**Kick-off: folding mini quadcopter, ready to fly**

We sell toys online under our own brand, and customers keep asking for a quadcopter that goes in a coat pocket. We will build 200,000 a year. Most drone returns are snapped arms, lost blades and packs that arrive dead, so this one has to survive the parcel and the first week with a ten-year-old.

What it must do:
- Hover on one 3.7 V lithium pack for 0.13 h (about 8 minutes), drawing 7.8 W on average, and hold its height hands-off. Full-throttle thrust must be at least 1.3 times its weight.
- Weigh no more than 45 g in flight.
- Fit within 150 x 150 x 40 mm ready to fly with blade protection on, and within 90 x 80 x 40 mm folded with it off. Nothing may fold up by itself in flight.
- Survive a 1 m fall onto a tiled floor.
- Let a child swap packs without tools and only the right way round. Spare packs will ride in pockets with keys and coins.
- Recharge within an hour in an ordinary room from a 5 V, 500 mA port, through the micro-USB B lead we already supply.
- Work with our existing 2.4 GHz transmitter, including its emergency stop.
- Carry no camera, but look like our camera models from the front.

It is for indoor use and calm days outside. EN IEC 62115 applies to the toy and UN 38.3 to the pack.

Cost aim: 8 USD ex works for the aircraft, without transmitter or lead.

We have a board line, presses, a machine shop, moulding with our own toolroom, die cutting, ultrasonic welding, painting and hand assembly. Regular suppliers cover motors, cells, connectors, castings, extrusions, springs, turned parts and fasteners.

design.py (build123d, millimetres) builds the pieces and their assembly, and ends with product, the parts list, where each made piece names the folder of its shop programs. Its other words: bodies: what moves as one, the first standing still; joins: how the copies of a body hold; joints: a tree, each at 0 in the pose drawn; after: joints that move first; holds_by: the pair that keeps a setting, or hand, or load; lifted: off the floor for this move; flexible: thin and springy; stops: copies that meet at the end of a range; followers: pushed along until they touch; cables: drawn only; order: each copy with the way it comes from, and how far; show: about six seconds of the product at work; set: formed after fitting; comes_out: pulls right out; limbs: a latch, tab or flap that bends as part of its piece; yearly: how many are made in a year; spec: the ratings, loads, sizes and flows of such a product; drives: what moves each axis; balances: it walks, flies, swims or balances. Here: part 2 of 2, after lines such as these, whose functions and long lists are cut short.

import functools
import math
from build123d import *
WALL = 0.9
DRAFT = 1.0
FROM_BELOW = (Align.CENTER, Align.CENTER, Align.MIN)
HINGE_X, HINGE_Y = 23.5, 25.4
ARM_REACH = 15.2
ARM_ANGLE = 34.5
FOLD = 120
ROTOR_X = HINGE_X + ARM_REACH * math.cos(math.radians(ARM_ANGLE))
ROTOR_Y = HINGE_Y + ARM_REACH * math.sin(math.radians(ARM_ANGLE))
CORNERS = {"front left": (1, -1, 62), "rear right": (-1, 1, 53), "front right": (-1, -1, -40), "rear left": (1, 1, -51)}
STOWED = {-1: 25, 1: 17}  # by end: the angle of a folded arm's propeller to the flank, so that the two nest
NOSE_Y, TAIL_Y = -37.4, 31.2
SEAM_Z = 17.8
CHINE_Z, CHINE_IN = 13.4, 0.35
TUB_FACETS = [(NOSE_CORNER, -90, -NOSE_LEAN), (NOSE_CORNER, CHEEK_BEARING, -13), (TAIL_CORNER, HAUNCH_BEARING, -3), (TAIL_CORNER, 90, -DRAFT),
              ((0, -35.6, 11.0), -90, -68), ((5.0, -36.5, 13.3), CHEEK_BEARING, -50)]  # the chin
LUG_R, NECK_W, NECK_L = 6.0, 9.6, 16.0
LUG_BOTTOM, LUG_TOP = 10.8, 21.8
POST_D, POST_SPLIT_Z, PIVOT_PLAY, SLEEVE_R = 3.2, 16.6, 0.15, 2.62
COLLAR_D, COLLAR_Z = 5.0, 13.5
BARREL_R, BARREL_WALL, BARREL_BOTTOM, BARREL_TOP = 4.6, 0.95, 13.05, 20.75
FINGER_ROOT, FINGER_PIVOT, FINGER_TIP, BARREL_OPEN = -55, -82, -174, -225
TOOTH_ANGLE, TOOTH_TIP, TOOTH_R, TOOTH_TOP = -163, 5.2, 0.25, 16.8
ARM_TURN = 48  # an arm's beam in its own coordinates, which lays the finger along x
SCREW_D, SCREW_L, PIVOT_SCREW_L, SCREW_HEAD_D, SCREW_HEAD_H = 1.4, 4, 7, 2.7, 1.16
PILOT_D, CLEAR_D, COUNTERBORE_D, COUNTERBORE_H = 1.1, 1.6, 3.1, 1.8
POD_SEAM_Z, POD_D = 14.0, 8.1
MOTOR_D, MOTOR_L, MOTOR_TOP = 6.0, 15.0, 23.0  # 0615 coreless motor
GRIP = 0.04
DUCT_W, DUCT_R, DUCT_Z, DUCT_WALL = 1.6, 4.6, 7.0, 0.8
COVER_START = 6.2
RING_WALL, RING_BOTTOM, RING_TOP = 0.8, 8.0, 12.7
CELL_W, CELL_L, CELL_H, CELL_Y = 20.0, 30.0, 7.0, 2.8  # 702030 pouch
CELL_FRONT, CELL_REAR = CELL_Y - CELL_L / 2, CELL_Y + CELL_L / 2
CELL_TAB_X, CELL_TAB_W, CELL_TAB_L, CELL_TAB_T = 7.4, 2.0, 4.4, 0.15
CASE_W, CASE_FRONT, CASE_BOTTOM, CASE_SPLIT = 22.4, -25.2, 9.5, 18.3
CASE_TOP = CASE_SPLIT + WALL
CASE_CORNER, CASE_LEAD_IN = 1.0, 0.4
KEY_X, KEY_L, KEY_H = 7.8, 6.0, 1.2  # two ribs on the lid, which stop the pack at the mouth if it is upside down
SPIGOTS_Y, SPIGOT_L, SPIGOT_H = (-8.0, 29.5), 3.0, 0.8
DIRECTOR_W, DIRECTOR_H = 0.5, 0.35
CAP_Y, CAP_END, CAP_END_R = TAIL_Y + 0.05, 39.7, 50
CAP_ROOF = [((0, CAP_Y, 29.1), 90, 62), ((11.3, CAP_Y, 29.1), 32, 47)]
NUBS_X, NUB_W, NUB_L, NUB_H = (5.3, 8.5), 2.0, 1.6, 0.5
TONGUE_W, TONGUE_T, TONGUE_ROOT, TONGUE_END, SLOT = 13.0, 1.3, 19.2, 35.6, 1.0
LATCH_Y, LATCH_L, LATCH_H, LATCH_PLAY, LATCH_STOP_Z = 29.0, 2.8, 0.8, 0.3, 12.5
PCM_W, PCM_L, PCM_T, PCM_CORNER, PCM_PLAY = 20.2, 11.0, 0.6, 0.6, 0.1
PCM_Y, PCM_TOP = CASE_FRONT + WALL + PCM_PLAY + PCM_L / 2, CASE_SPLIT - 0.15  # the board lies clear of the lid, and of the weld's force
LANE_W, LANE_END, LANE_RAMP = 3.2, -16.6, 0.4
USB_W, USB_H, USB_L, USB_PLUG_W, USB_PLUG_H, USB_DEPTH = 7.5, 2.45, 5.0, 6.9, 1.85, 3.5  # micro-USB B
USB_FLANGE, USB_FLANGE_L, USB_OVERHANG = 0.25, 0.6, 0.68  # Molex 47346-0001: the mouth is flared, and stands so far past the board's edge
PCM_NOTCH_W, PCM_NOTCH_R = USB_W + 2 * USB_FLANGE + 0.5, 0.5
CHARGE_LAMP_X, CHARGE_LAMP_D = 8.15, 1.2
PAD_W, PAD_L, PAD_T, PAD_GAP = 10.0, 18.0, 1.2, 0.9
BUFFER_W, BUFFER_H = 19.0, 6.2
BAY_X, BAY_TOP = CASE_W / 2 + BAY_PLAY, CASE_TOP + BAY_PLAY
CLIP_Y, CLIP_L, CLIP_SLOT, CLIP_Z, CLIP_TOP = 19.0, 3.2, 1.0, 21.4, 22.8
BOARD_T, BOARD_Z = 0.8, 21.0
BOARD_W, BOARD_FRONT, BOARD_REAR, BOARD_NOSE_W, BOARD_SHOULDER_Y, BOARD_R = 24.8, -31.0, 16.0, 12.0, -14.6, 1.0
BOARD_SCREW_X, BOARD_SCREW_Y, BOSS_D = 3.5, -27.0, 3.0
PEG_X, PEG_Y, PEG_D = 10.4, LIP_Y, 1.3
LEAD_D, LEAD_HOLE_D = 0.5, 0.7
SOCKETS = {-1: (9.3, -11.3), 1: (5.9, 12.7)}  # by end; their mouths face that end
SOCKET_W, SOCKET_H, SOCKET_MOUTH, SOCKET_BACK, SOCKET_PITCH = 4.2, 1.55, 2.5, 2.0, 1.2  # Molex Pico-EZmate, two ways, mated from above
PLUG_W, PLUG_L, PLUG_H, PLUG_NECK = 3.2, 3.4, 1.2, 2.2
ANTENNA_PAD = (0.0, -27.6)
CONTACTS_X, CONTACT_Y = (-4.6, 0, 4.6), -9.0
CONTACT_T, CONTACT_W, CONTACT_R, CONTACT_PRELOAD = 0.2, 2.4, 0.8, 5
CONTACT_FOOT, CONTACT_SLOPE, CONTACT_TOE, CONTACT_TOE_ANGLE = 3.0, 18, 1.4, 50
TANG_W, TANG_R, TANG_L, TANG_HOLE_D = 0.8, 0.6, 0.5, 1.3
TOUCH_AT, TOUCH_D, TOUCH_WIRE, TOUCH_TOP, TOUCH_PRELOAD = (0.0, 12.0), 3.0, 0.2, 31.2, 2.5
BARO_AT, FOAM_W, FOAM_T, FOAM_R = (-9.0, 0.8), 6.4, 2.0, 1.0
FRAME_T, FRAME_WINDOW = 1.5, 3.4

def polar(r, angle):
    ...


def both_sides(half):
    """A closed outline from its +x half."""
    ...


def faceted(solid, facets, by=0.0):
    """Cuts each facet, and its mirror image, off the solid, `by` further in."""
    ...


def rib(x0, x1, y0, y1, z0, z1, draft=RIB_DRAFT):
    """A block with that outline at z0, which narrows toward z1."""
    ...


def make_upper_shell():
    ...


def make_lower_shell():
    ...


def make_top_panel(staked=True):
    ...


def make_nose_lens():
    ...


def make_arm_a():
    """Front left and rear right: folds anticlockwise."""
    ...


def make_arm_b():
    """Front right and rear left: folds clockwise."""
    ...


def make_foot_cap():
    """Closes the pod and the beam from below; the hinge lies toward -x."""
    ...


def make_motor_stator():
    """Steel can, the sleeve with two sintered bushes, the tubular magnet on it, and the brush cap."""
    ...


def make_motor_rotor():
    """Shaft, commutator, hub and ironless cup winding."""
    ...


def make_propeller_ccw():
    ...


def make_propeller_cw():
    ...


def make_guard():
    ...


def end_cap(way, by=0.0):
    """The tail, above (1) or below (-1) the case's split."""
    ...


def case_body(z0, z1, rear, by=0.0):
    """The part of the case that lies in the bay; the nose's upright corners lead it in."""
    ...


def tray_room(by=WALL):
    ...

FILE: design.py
def lanes(end=LANE_END):
    """A slot for each contact, open to the nose; the ribs between them keep keys and coins off the pads."""
    return [rib(x - LANE_W / 2, x + LANE_W / 2, CASE_FRONT - 1, end, PCM_TOP, CASE_TOP + 1, -DRAFT) for x in CONTACTS_X]


def lane_ramps():
    """Each lane runs out at the slope of its contact, so that the lid stays clear of the bent leaf and only the pad bears it."""
    slope = Plane((0, LANE_END, CASE_TOP - LANE_RAMP), z_dir=(0, *polar(1, 90 + CONTACT_SLOPE)))
    return [lane.split(slope, keep=Keep.TOP) for lane in lanes(LANE_END + 2)]


def charge_ports():
    """Windows in the nose for the USB plug and the charge lamp."""
    under = PCM_TOP - PCM_T
    with BuildPart() as ports:
        with BuildSketch(Plane.XZ.offset(-CASE_FRONT)):
            with Locations((0, under - USB_H / 2)):
                RectangleRounded(USB_PLUG_W + 0.5, USB_PLUG_H + 0.45, 0.4)
            with Locations((CHARGE_LAMP_X, under - 0.4)):
                Circle(CHARGE_LAMP_D / 2)
        extrude(amount=-WALL - 0.3)
    return ports.part


def energy_director():
    """The ridge all round the tray's rim and along its rear bulkhead, as it is moulded; it melts as the lid is welded down on the rim."""
    def ring(by):
        low, high = (tray_room(WALL / 2 + by * w).intersect(Face(Plane.XY.offset(CASE_SPLIT))).face().outer_wire() for w in (DIRECTOR_W, 0.1))
        return Solid.make_loft([low, high.moved(Location((0, 0, DIRECTOR_H)))], ruled=True)

    half, y, lean = CASE_W / 2 - WALL / 2, CELL_REAR + WALL / 2 + 0.1, math.degrees(math.atan((DIRECTOR_W - 0.1) / 2 / DIRECTOR_H))
    return ring(-0.5) - ring(0.5) + rib(-half, half, y - DIRECTOR_W / 2, y + DIRECTOR_W / 2, CASE_SPLIT, CASE_SPLIT + DIRECTOR_H, lean)


def make_battery_tray():
    half, floor, ledge = CASE_W / 2 - WALL / 2, CASE_BOTTOM + WALL, PCM_TOP - PCM_T
    with BuildPart() as tray:
        add([case_body(CASE_SPLIT, CASE_BOTTOM, CAP_Y + 1), end_cap(-1)])
        chamfer(tray.edges().filter_by(Axis.X).group_by(Axis.Z)[0].sort_by(Axis.Y)[0], CASE_LEAD_IN)
        add(faceted(tray.part, TUB_FACETS[-1:], WALL + CASE_LEAD_IN), mode=Mode.REPLACE)  # the nose's lower corners clear the hull's chin
        add(tray_room(), mode=Mode.SUBTRACT)
        # two bulkheads shut the cell in; the front one backs its buffer, and with two ledges carries the protection board
        add(rib(-half, half, CELL_REAR, CELL_REAR + WALL + 0.17, floor - 0.2, CASE_SPLIT))
        add(rib(-half, half, CELL_FRONT - PAD_GAP - WALL - 0.1, CELL_FRONT - PAD_GAP + 0.05, floor - 0.2, ledge))
        add([rib(side * (half + 0.1), side * (half - 1.25), CASE_FRONT + 2, CASE_FRONT + 3.05, floor - 0.2, ledge) for side in (1, -1)])
        add([rib(side * CELL_TAB_X - CELL_TAB_W, side * CELL_TAB_X + CELL_TAB_W, CELL_FRONT - 3, CELL_FRONT, ledge - 0.4, ledge + 0.1, 0) for side in (1, -1)], mode=Mode.SUBTRACT)
        add(energy_director())
        add([*lanes(), charge_ports()], mode=Mode.SUBTRACT)
        # the latch: a tongue in the floor that tapers from its root, with a barb and a thumb pad
        with BuildSketch(Plane.XY.offset(CASE_BOTTOM)):
            with Locations((0, TONGUE_ROOT)):
                Rectangle(TONGUE_W + 2 * SLOT, TONGUE_END - TONGUE_ROOT + SLOT, align=(Align.CENTER, Align.MIN))
                Rectangle(TONGUE_W, TONGUE_END - TONGUE_ROOT, align=(Align.CENTER, Align.MIN), mode=Mode.SUBTRACT)
        extrude(amount=TONGUE_T, mode=Mode.SUBTRACT)
        with BuildSketch(Plane.YZ):
            Polygon((CELL_REAR + WALL / 2, floor), (LATCH_Y + 2, floor), (TONGUE_ROOT + 3, CASE_BOTTOM + TONGUE_T), (CELL_REAR + WALL / 2, CASE_BOTTOM + TONGUE_T), align=None)
            Polygon((LATCH_Y - LATCH_L, CASE_BOTTOM), (LATCH_Y - 0.6, CASE_BOTTOM - LATCH_H), (LATCH_Y, CASE_BOTTOM - LATCH_H), (LATCH_Y, CASE_BOTTOM), align=None)
            with Locations((TONGUE_END - 1.7, CASE_BOTTOM)), GridLocations(2.0, 0, 2, 1):
                Trapezoid(1.2, 0.7, 75, rotation=180, align=(Align.CENTER, Align.MIN))
        extrude(amount=TONGUE_W / 2, both=True)
    return tray.part


def make_battery_lid():
    inner = CASE_W / 2 - WALL - 0.08
    with BuildPart() as lid:
        add([case_body(CASE_SPLIT, CASE_TOP, CAP_Y + 0.5), end_cap(1)])
        chamfer(lid.edges().filter_by(Axis.X).sort_by(Axis.Y)[1], CASE_LEAD_IN)
        add([rib(side * x - NUB_W / 2, side * x + NUB_W / 2, CAP_Y + 0.1, CAP_Y + 0.1 + NUB_L, CAP_ROOF[0][0][2] - 1.0, CAP_ROOF[0][0][2] + NUB_H - 0.2, 5) for x in NUBS_X for side in (1, -1)])
        add([end_cap(1, WALL), *lanes(), *lane_ramps()], mode=Mode.SUBTRACT)
        add([rib(side * KEY_X - 0.47, side * KEY_X + 0.47, CASE_FRONT + 0.5, CASE_FRONT + KEY_L, CASE_TOP, CASE_TOP + KEY_H) for side in (1, -1)])
        # a rib that stops the latch before a thumb overbends it
        add(faceted(rib(-0.6, 0.6, CAP_Y + 0.6, TONGUE_END - 1.2, CAP_ROOF[0][0][2], LATCH_STOP_Z, 0.55), CAP_ROOF[:1], WALL / 2))
        # four spigots locate it between the tray's walls, and a fifth backs the board against the USB plug's push
        add([rib(side * inner, side * (inner - WALL - 0.05), y - SPIGOT_L / 2, y + SPIGOT_L / 2, CASE_SPLIT, CASE_SPLIT - SPIGOT_H, 2) for side in (1, -1) for y in SPIGOTS_Y])
        back = PCM_Y + PCM_L / 2 + PCM_PLAY
        add(rib(-USB_W / 2, USB_W / 2, back, back + WALL + 0.05, CASE_SPLIT, CASE_SPLIT - SPIGOT_H, 2))
    return lid.part


def make_cell():
    """Pouch cell, its two nickel tabs bent to lie flat under the protection board."""
    with BuildPart() as cell:
        with Locations((0, CELL_Y, CASE_BOTTOM + WALL)):
            Box(CELL_W, CELL_L, CELL_H, align=FROM_BELOW)
        fillet(cell.edges().filter_by(Axis.Y), 1.5)
        with Locations((0, CELL_FRONT, PCM_TOP - PCM_T)), GridLocations(2 * CELL_TAB_X, 0, 2, 1):
            Box(CELL_TAB_W, CELL_TAB_L, CELL_TAB_T, align=(Align.CENTER, Align.MAX, Align.MAX))
            Box(CELL_TAB_W, CELL_TAB_T, 0.6, align=(Align.CENTER, Align.MAX, Align.MAX))
    return cell.part


def foam_pad(w, l, t, window=0.0):
    with BuildPart() as pad:
        with BuildSketch():
            RectangleRounded(w, l, FOAM_R)
            if window:
                RectangleRounded(window, window, FOAM_R / 2, mode=Mode.SUBTRACT)
        extrude(amount=t)
    return pad.part


def make_cell_pad():
    return foam_pad(PAD_W, PAD_L, PAD_T)


def make_cell_buffer():
    """Takes the cell's whole front face in a crash, and presses it against the rear bulkhead."""
    return foam_pad(BUFFER_W, BUFFER_H, PAD_T)


def make_protection_board():
    with BuildPart() as board:
        Box(PCM_W, PCM_L, PCM_T, align=FROM_BELOW)
        chamfer(board.edges().filter_by(Axis.Z).group_by(Axis.Y)[0], PCM_CORNER)
        # a notch for the charge socket's flange, so that the socket lies flat on its pads
        with BuildSketch():
            with Locations((0, -PCM_L / 2)):
                RectangleRounded(PCM_NOTCH_W, 2 * USB_OVERHANG, PCM_NOTCH_R)
        extrude(amount=PCM_T, mode=Mode.SUBTRACT)
    return board.part


def make_charge_socket():
    """Shell, flange and tongue, hanging from z = 0, the mouth toward -y on y = 0."""
    with BuildPart() as socket:
        with BuildSketch(Plane.XZ) as shell:
            Rectangle(USB_W, USB_H, align=(Align.CENTER, Align.MAX))
            chamfer(shell.vertices().group_by(Axis.Y)[-1], 0.9)
        extrude(amount=-USB_L)
        with BuildSketch(Plane.XZ.offset(-USB_FLANGE_L)):
            add(shell.sketch_local)
        with BuildSketch(Plane.XZ):
            add(shell.sketch_local)
            offset(amount=USB_FLANGE, kind=Kind.INTERSECTION)
        loft(ruled=True)
        with BuildSketch(Plane.XZ) as mouth:
            with Locations((0, -USB_H / 2)):
                Rectangle(USB_PLUG_W, USB_PLUG_H)
            chamfer(mouth.vertices().group_by(Axis.Y)[-1], 0.75)
            with Locations((0, -USB_H / 2 - 0.3)):
                Rectangle(5.0, 0.6, mode=Mode.SUBTRACT)
        extrude(amount=-USB_DEPTH, mode=Mode.SUBTRACT)
    return socket.part


# ---------------------------------------------------------------- flight board and small parts
BOARD_OUTLINE = both_sides([(BOARD_NOSE_W / 2, BOARD_FRONT), (BOARD_NOSE_W / 2, BOARD_SHOULDER_Y), (BOARD_W / 2, BOARD_SHOULDER_Y), (BOARD_W / 2, BOARD_REAR)])
BOARD_HOLES = [(side * x, y) for x, y in ((BOARD_SCREW_X, BOARD_SCREW_Y), (PEG_X, PEG_Y)) for side in (1, -1)]
TANG_HOLES = [(x, CONTACT_Y + (TANG_R + CONTACT_T) / 2) for x in CONTACTS_X]


def make_flight_board():
    with BuildPart() as board:
        with BuildSketch() as outline:
            Polygon(*BOARD_OUTLINE, align=None)
            fillet(outline.vertices(), BOARD_R)
            with Locations(*BOARD_HOLES):
                Circle(CLEAR_D / 2, mode=Mode.SUBTRACT)
            with Locations(*TANG_HOLES):
                Circle(TANG_HOLE_D / 2, mode=Mode.SUBTRACT)
            with Locations(ANTENNA_PAD):
                Circle(LEAD_HOLE_D / 2, mode=Mode.SUBTRACT)
        extrude(amount=BOARD_T)
    return board.part


def plug_body(tight=0.0):
    """A plug as it lies in a socket; its neck, by which the leads leave toward -y, keys it."""
    with BuildPart() as body:
        with BuildSketch(Plane.XY.offset(SOCKET_H - PLUG_H)):
            with Locations((0, (SOCKET_BACK - SOCKET_MOUTH) / 2)):
                Rectangle(PLUG_W + tight, PLUG_L + tight)
            Rectangle(PLUG_NECK + tight, SOCKET_MOUTH, align=(Align.CENTER, Align.MAX))
        extrude(amount=PLUG_H)
    return body.part


def make_motor_socket():
    with BuildPart() as socket:
        add(rib(-SOCKET_W / 2, SOCKET_W / 2, -SOCKET_MOUTH, SOCKET_BACK, 0, SOCKET_H, 0))
        add(plug_body(), mode=Mode.SUBTRACT)
        with Locations((0, SOCKET_BACK + 0.1, 0)), GridLocations(SOCKET_PITCH, 0, 2, 1):
            Box(0.3, 0.3, 0.15, align=FROM_BELOW)
    return socket.part


def make_motor_plug():
    return plug_body(GRIP / 2)


def contact_leg():
    """The straight length that brings the knee of a contact down on the battery's pad."""
    t, r, slope = CONTACT_T, CONTACT_R, math.radians(CONTACT_SLOPE)
    return (BOARD_Z - PCM_TOP - t - (2 * r + t) * (1 - math.cos(slope))) / math.sin(slope)


def make_battery_contact():
    """A leaf that is soldered flat under the board: foot along +x, top face on z = 0."""
    t, r = CONTACT_T, CONTACT_R + CONTACT_T / 2
    with BuildPart() as leaf:
        with BuildSketch(Plane.XZ):
            with BuildLine():
                foot = Line((0, -t / 2), (CONTACT_FOOT, -t / 2))
                root = JernArc(foot @ 1, foot % 1, r, -CONTACT_SLOPE)
                leg = PolarLine(root @ 1, contact_leg(), -CONTACT_SLOPE)
                knee = JernArc(leg @ 1, leg % 1, r, CONTACT_TOE_ANGLE)
                toe = PolarLine(knee @ 1, CONTACT_TOE, CONTACT_TOE_ANGLE - CONTACT_SLOPE)
                path = [foot, root, leg, knee, toe]
            rims = [[tuple(e @ u + (e % u).rotate(Axis.Z, 90) * (side * t / 2))[:2] for u in (0, 0.5, 1)] for e in path for side in (1, -1)]
            with BuildLine(mode=Mode.PRIVATE) as outline:
                for k, points in enumerate(rims):
                    ThreePointArc(*points) if k // 2 % 2 else Line(points[0], points[2])
                Line(rims[0][0], rims[1][0])
                Line(rims[-2][2], rims[-1][2])
            add(Face(Wire(outline.edges())))
        extrude(amount=CONTACT_W / 2, both=True)
        # a tang that is soldered through the board, so that the leaf's force does not peel its pad
        with BuildSketch(Plane.XZ):
            with Locations((0, TANG_R)):
                Circle(TANG_R + t)
                Circle(TANG_R, mode=Mode.SUBTRACT)
                Rectangle(1, 1, align=(Align.MAX, Align.MAX), mode=Mode.INTERSECT)
            with Locations((-TANG_R, TANG_R)):
                Rectangle(t, TANG_L, align=(Align.MAX, Align.MIN))
        extrude(amount=TANG_W / 2, both=True)
    return leaf.part


def make_touch_spring():
    # the coil is drawn as its envelope
    with BuildPart() as spring:
        with BuildSketch():
            Circle(TOUCH_D / 2)
            Circle(TOUCH_D / 2 - TOUCH_WIRE, mode=Mode.SUBTRACT)
        extrude(amount=TOUCH_TOP - BOARD_Z - BOARD_T)
    return spring.part


def make_barometer_frame():
    """Adhesive on both faces; the barometer stands free in its window."""
    return foam_pad(FOAM_W, FOAM_W, FRAME_T, FRAME_WINDOW)


def make_barometer_foam():
    """Open cells and no adhesive: air reaches the barometer through it, draught and light do not."""
    return foam_pad(FOAM_W, FOAM_W, FOAM_T)


def make_screw(length=SCREW_L):
    """Pan-head screw for plastics, with a cross recess."""
    r, head = SCREW_D / 2, SCREW_HEAD_D / 2
    with BuildPart() as screw:
        with BuildSketch(Plane.XZ):
            Polygon((0, -length), (0.15, -length), (r, 1.12 - length), (r, 0), (head, 0), (head, 0.67), (0.95, SCREW_HEAD_H), (0, SCREW_HEAD_H), align=None)
        revolve(axis=Axis.Z)
        with BuildSketch(Plane.XY.offset(SCREW_HEAD_H)):
            Rectangle(1.5, 0.35)
            Rectangle(0.35, 1.5)
        extrude(amount=-0.6, mode=Mode.SUBTRACT)
    return screw.part


def make_pivot_screw():
    return make_screw(PIVOT_SCREW_L)


# ---------------------------------------------------------------- places
def heading(side, end):
    """The direction of the open arm."""
    return math.degrees(math.atan2(end * math.sin(math.radians(ARM_ANGLE)), side * math.cos(math.radians(ARM_ANGLE))))


def on_hinge(corner, z=0.0, turn=0.0):
    side, end, _ = CORNERS[corner]
    return Location((side * HINGE_X, end * HINGE_Y, z), (0, 0, heading(side, end) + turn))


def on_rotor(corner, z=0.0, spun=False):
    side, end, angle = CORNERS[corner]
    return Location((side * ROTOR_X, end * ROTOR_Y, z), (0, 0, angle if spun else heading(side, end)))


def on_socket(corner):
    side, end, _ = CORNERS[corner]
    x, y = SOCKETS[end]
    return Location((side * x, y, BOARD_Z + BOARD_T), (0, 0, 180 * (end > 0)))


def hand(corner):
    """1 where the arm folds anticlockwise and the rotor runs clockwise, seen from above."""
    side, end, _ = CORNERS[corner]
    return -side * end


def parked(corner):
    """How far a rotor is turned on before its arm is folded."""
    side, end, angle = CORNERS[corner]
    return hand(corner) * (angle - (90 - side * STOWED[end] - hand(corner) * FOLD)) % 180


def motor_lead(corner, k):
    """Lead k of a motor: up the duct, along the beam, under the barrel and round the post, through the neck, up behind the bay's guide and through its fork, to the plug."""
    side, end, _ = CORNERS[corner]
    place, e, low = on_hinge(corner), (0.5 - k) * (LEAD_D + 0.1), LUG_BOTTOM + WALL + 0.65
    duct, bend, ring = ARM_REACH - DUCT_R + 0.8, 3 * LEAD_D + 0.1, COLLAR_D / 2 + 0.85 + e
    base, channel = MOTOR_TOP - MOTOR_L, POD_SEAM_Z + 0.9

    def local(body, p, d):
        p, d = ((x, hand(corner) * y, z) for x, y, z in (p, d))
        at = (place * Location(p)).position
        return [body, list(at), list(((place * Location(Vector(p) + Vector(d))).position - at).normalized())]

    # the turn round the post lies loose, and slides into the neck as the arm folds; here it is fast to the arm
    in_arm = [((duct + 1.8 * bend, e, base), (-0.6, 0, -0.8)), ((duct + bend, e, base - 0.4 * bend), (-1, 0, 0)), ((duct, e, base + 0.6 * bend), (0, 0, 1)), ((duct, e, channel - bend), (0, 0, 1)),
              ((duct - bend, e, channel), (-1, 0, 0)), ((COVER_START + 1.2, e, channel), (-1, 0, 0)), ((BARREL_R + 0.3, e + 0.3, channel - 1.3), (-0.65, 0.3, -0.7)),
              ((*polar(ring, 48), low), (*polar(1, 138), 0)), ((*polar(ring, 85), low), (*polar(1, 175), 0))]
    way = [local(f"{corner} arm", p, d) for p, d in in_arm] + [local("body", (-LUG_R - 1, 2 + e, low + 0.2), (-1, 0.2, 0.05))]
    (px, py), z = SOCKETS[end], BOARD_Z + BOARD_T + SOCKET_H - PLUG_H / 2
    px, py = px + (0.5 - k) * SOCKET_PITCH, abs(py) + SOCKET_MOUTH
    x, y, over = BAY_X + WALL + 1.0, CLIP_Y + (k - 0.5) * LEAD_D, CLIP_Z + 0.7
    turn = min(x - bend - px, y - py)
    inside = [((x + bend, y, low + 0.4), (-1, 0, 0)), ((x, y, low + 0.4 + bend), (0, 0, 1)), ((x, y, over - bend), (0, 0, 1)), ((x - bend, y, over), (-1, 0, 0)),
              ((px, y - turn + 0.1, z), (0, -1, 0)), ((px, py, z), (0, -1, 0))]
    return way + [["body", [side * x, end * y, z], [side * dx, end * dy, dz]] for (x, y, z), (dx, dy, dz) in inside]


def detent(corner):
    """The finger in an arm's barrel, which holds the arm with about 15 mN m; its box is in the arm's own coordinates."""
    # it bends along all its length; here its outer part turns about a point a quarter of the way out
    h = hand(corner)
    x, y = polar(BARREL_R - BARREL_WALL / 2, FINGER_PIVOT + ARM_TURN)
    y0, y1 = sorted((-h * (SLEEVE_R + 0.08), -h * (TOOTH_TIP + 0.1)))
    return {"name": f"{corner} detent", "of": ARM[corner], "box": [[-TOOTH_TIP, y0, BARREL_BOTTOM - 0.1], [BARREL_R, y1, BARREL_TOP + 0.1]],
            "at": list((on_hinge(corner, turn=-h * ARM_TURN) * Location((x, h * y, SEAM_Z))).position), "axis": [0, 0, -h], "range": [0, 7]}


HAND_A, HAND_B = ([c for c in CORNERS if hand(c) == h] for h in (1, -1))
ARM = {c: f"Arm {letter}-{k}" for letter, corners in (("A", HAND_A), ("B", HAND_B)) for k, c in enumerate(corners, 1)}
PROP = {c: f"Propeller {way}-{k}" for way, corners in (("CW", HAND_A), ("CCW", HAND_B)) for k, c in enumerate(corners, 1)}
FOOT, STATOR, ROTOR, SOCKET, PLUG = ({c: f"{piece}-{k}" for k, c in enumerate(CORNERS, 1)} for piece in ("Foot cap", "Motor stator", "Motor rotor", "Motor socket", "Motor plug"))
GUARD = {"left": "Guard-1", "right": "Guard-2"}
CONTACTS = [f"Battery contact-{k}" for k in range(1, len(CONTACTS_X) + 1)]
UP, DOWN = [0, 0, 1], [0, 0, -1]
LATCH_LIFT, GUARD_PULL, BATTERY_PULL = 6.2, 30, 58

if __name__ == "__main__":
    arm_a, arm_b, foot_cap, guard = make_arm_a(), make_arm_b(), make_foot_cap(), make_guard()
    stator, rotor, cw, ccw = make_motor_stator(), make_motor_rotor(), make_propeller_cw(), make_propeller_ccw()
    contact, screw, pivot_screw = make_battery_contact(), make_screw(), make_pivot_screw()
    socket, plug, board_top = make_motor_socket(), make_motor_plug(), BOARD_Z + BOARD_T
    assembly = Compound(children=[
        Location() * make_lower_shell(),  # Lower shell-1
        Location() * make_upper_shell(),  # Upper shell-1
        Location() * make_top_panel(),  # Top panel-1
        Location() * make_nose_lens(),  # Nose lens-1
        Location((0, 0, BOARD_Z)) * make_flight_board(),  # Flight board-1
        *[Location((x, CONTACT_Y, BOARD_Z), (0, 0, -90)) * contact for x in CONTACTS_X],  # Battery contact
        *[on_socket(c) * socket for c in CORNERS],  # Motor socket
        *[on_socket(c) * plug for c in CORNERS],  # Motor plug
        Location((*TOUCH_AT, board_top)) * make_touch_spring(),  # Touch spring-1
        Location((*BARO_AT, board_top)) * make_barometer_frame(),  # Barometer frame-1
        Location((*BARO_AT, board_top + FRAME_T)) * make_barometer_foam(),  # Barometer foam-1
        *[Location((side * BOARD_SCREW_X, BOARD_SCREW_Y, board_top)) * screw for side in (1, -1)],  # Screw
        *[on_hinge(c, LUG_BOTTOM + COUNTERBORE_H) * Rot(180, 0, 0) * pivot_screw for c in CORNERS],  # Pivot screw
        *[on_hinge(c, turn=-ARM_TURN) * arm_a for c in HAND_A],  # Arm A
        *[on_hinge(c, turn=ARM_TURN) * arm_b for c in HAND_B],  # Arm B
        *[on_rotor(c) * foot_cap for c in CORNERS],  # Foot cap
        *[on_rotor(c, MOTOR_TOP - MOTOR_L) * stator for c in CORNERS],  # Motor stator
        *[on_rotor(c, MOTOR_TOP - MOTOR_L) * rotor for c in CORNERS],  # Motor rotor
        *[on_rotor(c, spun=True) * cw for c in HAND_A],  # Propeller CW
        *[on_rotor(c, spun=True) * ccw for c in HAND_B],  # Propeller CCW
        *[Rot(0, 0, angle) * guard for angle in (0, 180)],  # Guard
        Location() * make_battery_tray(),  # Battery tray-1
        Location() * make_battery_lid(),  # Battery lid-1
        Location() * make_cell(),  # Cell-1
        Location((0, CELL_Y, CASE_BOTTOM + WALL + CELL_H)) * make_cell_pad(),  # Cell pad-1
        Location((0, CELL_FRONT, CASE_BOTTOM + WALL + CELL_H / 2 - 0.2), (90, 0, 0)) * make_cell_buffer(),  # Cell buffer-1
        Location((0, PCM_Y, PCM_TOP - PCM_T)) * make_protection_board(),  # Protection board-1
        Location((0, PCM_Y - PCM_L / 2, PCM_TOP - PCM_T)) * make_charge_socket(),  # Charge socket-1
    ])

BLACK = "#1c1d1c plastic"
MOTOR = "0615 coreless DC motor 3.7 V 4 W, shaft 0.8 x 5, with leads"
product = {
    "name": "Foldable mini toy quadcopter",
    "yearly": 200000,
    "pieces": {
        "Lower shell": {"folder": "lower_shell", "material": "ABS", "finish": BLACK},
        "Upper shell": {"folder": "upper_shell", "material": "ABS", "finish": BLACK},
        "Top panel": {"folder": "top_panel", "material": "ABS", "finish": "#f4f4f2 plastic", "set": True},
        "Nose lens": {"folder": "nose_lens", "material": "PC", "finish": "#15181c plastic"},
        "Flight board": {"folder": "flight_board", "material": "FR4", "finish": "green"},
        "Battery contact": {"folder": "battery_contact", "material": "phosphor bronze", "finish": "gold", "flexible": True},
        "Motor socket": {"bought": "Molex Pico-EZmate 78171-0002 connector socket, 2 ways, 2.5 A", "material": "PA6", "finish": "#efe9d8 plastic", "grams": 0.04},
        "Motor plug": {"bought": "Molex Pico-EZmate 78172-0002 connector plug, 2 ways, 2.5 A, crimped on the motor's leads", "material": "PA6", "finish": "white plastic", "grams": 0.02},
        "Touch spring": {"folder": "touch_spring", "material": "spring steel", "finish": "tin"},
        "Barometer frame": {"folder": "barometer_frame", "material": "foam", "finish": "dark grey foam"},
        "Barometer foam": {"folder": "barometer_foam", "material": "foam", "finish": "dark grey foam"},
        "Screw": {"bought": f"TAPPING {SCREW_D}x{SCREW_L}"},
        "Pivot screw": {"bought": f"TAPPING {SCREW_D}x{PIVOT_SCREW_L}"},
        "Arm A": {"folder": "arm_a", "material": "ABS", "finish": BLACK},
        "Arm B": {"folder": "arm_b", "material": "ABS", "finish": BLACK},
        "Foot cap": {"folder": "foot_cap", "material": "PP", "finish": BLACK},
        "Motor stator": {"bought": MOTOR, "material": "steel", "finish": "chrome", "grams": 1.4},
        "Motor rotor": {"bought": MOTOR, "material": "steel", "finish": "steel", "grams": 0.3},
        "Propeller CW": {"folder": "propeller_cw", "material": "PA6", "finish": "#2a2b2a plastic"},
        "Propeller CCW": {"folder": "propeller_ccw", "material": "PA6", "finish": "#8d908f plastic"},
        "Guard": {"folder": "guard", "material": "PP", "finish": BLACK, "flexible": True},  # its collars spring over the feet's nibs
        "Battery tray": {"folder": "battery_tray", "material": "ABS", "finish": BLACK},
        "Battery lid": {"folder": "battery_lid", "material": "ABS", "finish": BLACK},
        "Cell": {"bought": "lithium polymer pouch cell 702030, 3.7 V 280 mAh 25C, with tabs", "material": "lithium polymer", "finish": "aluminium", "grams": 6.8},
        "Cell pad": {"folder": "cell_pad", "material": "foam", "finish": "dark grey foam"},
        "Cell buffer": {"folder": "cell_buffer", "material": "foam", "finish": "dark grey foam"},
        "Protection board": {"folder": "protection_board", "material": "FR4", "finish": "green"},
        "Charge socket": {"bought": "Molex 47346-0001 micro-USB B socket, 5 V 1.8 A", "material": "stainless 304", "finish": "tin", "grams": 0.2},
    },
    "bodies": {
        "body": ["Lower shell-1"],
        **{f"{c} arm": [ARM[c], FOOT[c], STATOR[c]] for c in CORNERS},
        **{f"{c} rotor": [ROTOR[c], PROP[c]] for c in CORNERS},
        "left guard": ["Guard-1"],
        "right guard": ["Guard-2"],
        "battery": ["Battery tray-1", "Battery lid-1", "Cell-1", "Cell pad-1", "Cell buffer-1", "Protection board-1", "Charge socket-1"],
    },
    "joins": [
        ["Top panel-1", "Upper shell-1", "stake"],
        ["Nose lens-1", "Lower shell-1", "press"],  # lightly, until the upper shell's rib traps it
        *[[contact, "Flight board-1", "solder"] for contact in CONTACTS],
        *[[SOCKET[c], "Flight board-1", "solder"] for c in CORNERS],
        *[[PLUG[c], SOCKET[c], "press"] for c in CORNERS],  # the plug's friction lock is drawn as a tight fit
        ["Touch spring-1", "Flight board-1", "solder"],
        ["Barometer frame-1", "Flight board-1", "glue"],
        ["Barometer foam-1", "Barometer frame-1", "glue"],
        *[[STATOR[c], ARM[c], "press"] for c in CORNERS],  # and shut in between the cage's ring and the foot cap
        *[[FOOT[c], ARM[c], "snap"] for c in CORNERS],
        *[[PROP[c], ROTOR[c], "press"] for c in CORNERS],
        ["Cell-1", "Protection board-1", "solder"],
        ["Charge socket-1", "Protection board-1", "solder"],
        ["Cell pad-1", "Cell-1", "glue"],
        ["Cell buffer-1", "Cell-1", "glue"],
        ["Battery lid-1", "Battery tray-1", "weld"],  # ultrasonic, all round the rim; the energy director is drawn unmelted, inside the lid
    ],
    "joints": [
        *[{"name": f"{c} fold", "type": "hinge", "on": "body", "moves": f"{c} arm", "at": list(on_hinge(c, SEAM_Z).position), "axis": [0, 0, hand(c)], "range": [0, FOLD],
           "after": {f"{c.split()[1]} guard off": GUARD_PULL, f"{c} spin": parked(c)}, "holds_by": [ARM[c], "Lower shell-1"]} for c in CORNERS],
        *[{"name": f"{c} spin", "type": "hinge", "on": f"{c} arm", "moves": f"{c} rotor", "at": list(on_rotor(c, MOTOR_TOP).position), "axis": [0, 0, -hand(c)]} for c in CORNERS],
        # a guard sits on the feet of two open arms; here it slides on the body
        *[{"name": f"{side} guard off", "type": "slide", "on": "body", "moves": f"{side} guard", "at": list(on_rotor(f"front {side}", RING_TOP).position), "axis": DOWN,
           "range": [0, GUARD_PULL], "comes_out": True, "lifted": True, "holds_by": [guard, FOOT[f"front {side}"]]} for side, guard in GUARD.items()],
        {"name": "battery out", "type": "slide", "on": "body", "moves": "battery", "at": [0, TAIL_Y, CHINE_Z], "axis": [0, 1, 0], "range": [0, BATTERY_PULL], "comes_out": True,
         "after": {"battery latch": LATCH_LIFT}, "holds_by": ["Battery tray-1", "Lower shell-1"]},
    ],
    "stops": [
        *[{"joint": f"{c} fold", "at": end, "between": [ARM[c], "Lower shell-1"]} for c in CORNERS for end in (0, FOLD)],
        *[{"joint": f"{side} guard off", "at": 0, "between": [guard, FOOT[f"front {side}"]]} for side, guard in GUARD.items()],
        {"joint": "battery out", "at": 0, "between": ["Battery tray-1", "Lower shell-1"]},
    ],
    "limbs": [
        *[detent(c) for c in CORNERS],
        {"name": "battery latch", "of": "Battery tray-1", "box": [[-TONGUE_W / 2 - 0.2, TONGUE_ROOT, CASE_BOTTOM - LATCH_H - 0.2], [TONGUE_W / 2 + 0.2, TONGUE_END + 0.2, CASE_BOTTOM + TONGUE_T + 0.2]],
         "at": [0, TONGUE_ROOT, CASE_BOTTOM + TONGUE_T / 2], "axis": [1, 0, 0], "range": [0, LATCH_LIFT]},
    ],
    "followers": [{"joint": f"{c} detent", "between": [f"{c} detent", "Lower shell-1"], "toward": -1} for c in CORNERS],
    # a rotor lifts 9 g at 26,000 rpm on 0.36 mN m and 0.7 A, and 14 g at 32,000 rpm on 0.54 mN m and 1.1 A; the peak is the 1.3 A current limit
    "drives": [{"joint": f"{c} spin", "by": [STATOR[c], ROTOR[c]], "rated": 0.0004, "peak": 0.00065, "speed": 36000 * 6, "brake": False} for c in CORNERS],
    "balances": True,
    # Rails. VBAT: the cell, 3.7 V and 7 A; 2.1 A in a hover, 4.4 A at full throttle and 5.2 A at the drives' peak, through the protection board, which trips at 6.2 A,
    #        and the three contacts (plus, thermistor, minus). Out of the aircraft, the pack's own charger takes 5 V and 0.42 A from its micro-USB socket.
    #        +3V0: regulator U5, 60 mA, for the controller U1, inertial sensor U2, barometer U3, radio U4 and the thermistor's divider.
    # Power switch: the touch spring goes to U6, on VBAT, which turns U5 on; U1 holds it on. Switched off, the aircraft and the pack draw about 10 uA.
    # Lamps: D5 and D6 take 11 mA each from VBAT, switched by Q5.
    # Motors: Q1 to Q4 (5 A each, with a flywheel diode) switch them by pulse width, through a 2.5 A plug and a pair of 0.5 mm leads: red and blue to the clockwise motors, white and black to the others.
    # The motors have no brake or encoder. U1 reads each one's shunt (R22 to R25), shortens its pulses at 1.3 A, and stops all four if one stays there for 0.3 s.
    # Inputs: the antenna wire goes to U4. The emergency stop is a radio command, on which U1 turns Q1 to Q4 off; their gates have pull-downs.
    "cables": [
        *[{"d": LEAD_D, "finish": f"{colour} plastic", "through": motor_lead(c, k)} for c in CORNERS for k, colour in enumerate(("blue", "red") if hand(c) > 0 else ("white", "black"))],
        {"d": LEAD_D, "finish": "white plastic", "through": [["body", [*ANTENNA_PAD, BOARD_Z + BOARD_T], UP], ["body", [0, ANTENNA_PAD[1] + 3, BOARD_Z + 3.6], [0, 1, 0.3]],
                                                             ["body", [0, -14, BOARD_Z + 6], [0, 1, 0.1]], ["body", [0, 0, BOARD_Z + 7], [0, 1, 0]]]},
    ],
    "order": [
        {"put": ["Lower shell-1"]},
        {"put": ["Nose lens-1"], "path": [[0, 3.6, 0], [0, 0, 20]]},
        {"group": "board", "steps": [{"put": ["Flight board-1"]}, {"put": CONTACTS, "from": DOWN, "travel": 10}, {"put": [*SOCKET.values(), "Touch spring-1", "Barometer frame-1"], "from": UP, "travel": 10},
                                     {"put": ["Barometer foam-1"], "from": UP, "travel": 10}]},
        {"put": ["@board"], "from": UP, "travel": 15},
        {"put": ["Screw-1", "Screw-2"], "from": UP, "travel": 15},
        *[step for c in CORNERS for step in (
            {"group": c, "steps": [{"put": [ARM[c]]}, {"put": [STATOR[c], ROTOR[c]], "from": DOWN, "travel": 20}, {"put": [FOOT[c]], "from": DOWN, "travel": 15}]},
            {"put": [f"@{c}"], "from": UP, "travel": 25},
            {"put": [PLUG[c]], "from": UP, "travel": 10})],
        {"group": "canopy", "steps": [{"put": ["Upper shell-1"]}, {"put": ["Top panel-1"], "from": UP, "travel": 15}]},
        {"put": ["@canopy"], "from": UP, "travel": 25},
        {"put": [f"Pivot screw-{k}" for k in range(1, 5)], "from": DOWN, "travel": 15},
        {"group": "battery", "steps": [
            {"put": ["Battery tray-1"]},
            {"group": "cell", "steps": [{"put": ["Protection board-1"]}, {"put": ["Charge socket-1", "Cell-1"], "from": DOWN, "travel": 10},
                                        {"put": ["Cell buffer-1"], "from": DOWN, "travel": 10}, {"put": ["Cell pad-1"], "from": UP, "travel": 10}]},
            {"put": ["@cell"], "from": UP, "travel": 15},
            {"put": ["Battery lid-1"], "from": UP, "travel": 15}]},
        {"put": ["@battery"], "from": [0, 1, 0], "travel": BATTERY_PULL + 4},
        {"put": list(PROP.values()), "from": UP, "travel": 12},
        {"put": ["Guard-1", "Guard-2"], "from": DOWN, "travel": 35},
    ],
    "show": [
        {"move": {f"{c} spin": 1800 + parked(c) for c in CORNERS}, "seconds": 2.5, "steady": True},
        {"move": {"left guard off": GUARD_PULL, "right guard off": GUARD_PULL}, "seconds": 0.6},
        {"move": {"rear left fold": FOLD, "rear right fold": FOLD}, "seconds": 0.8},
        {"move": {"front left fold": FOLD, "front right fold": FOLD}, "seconds": 0.8},
        {"move": {"front left fold": 0, "front right fold": 0}, "seconds": 0.6},
        {"move": {"rear left fold": 0, "rear right fold": 0}, "seconds": 0.6},
        {"move": {"left guard off": 0, "right guard off": 0}, "seconds": 0.5},
    ],
    "spec": {"size": [135, 135, 35], "grams": 32, "volts": 3.7, "watts": 7.8, "run_hours": 0.13},
}
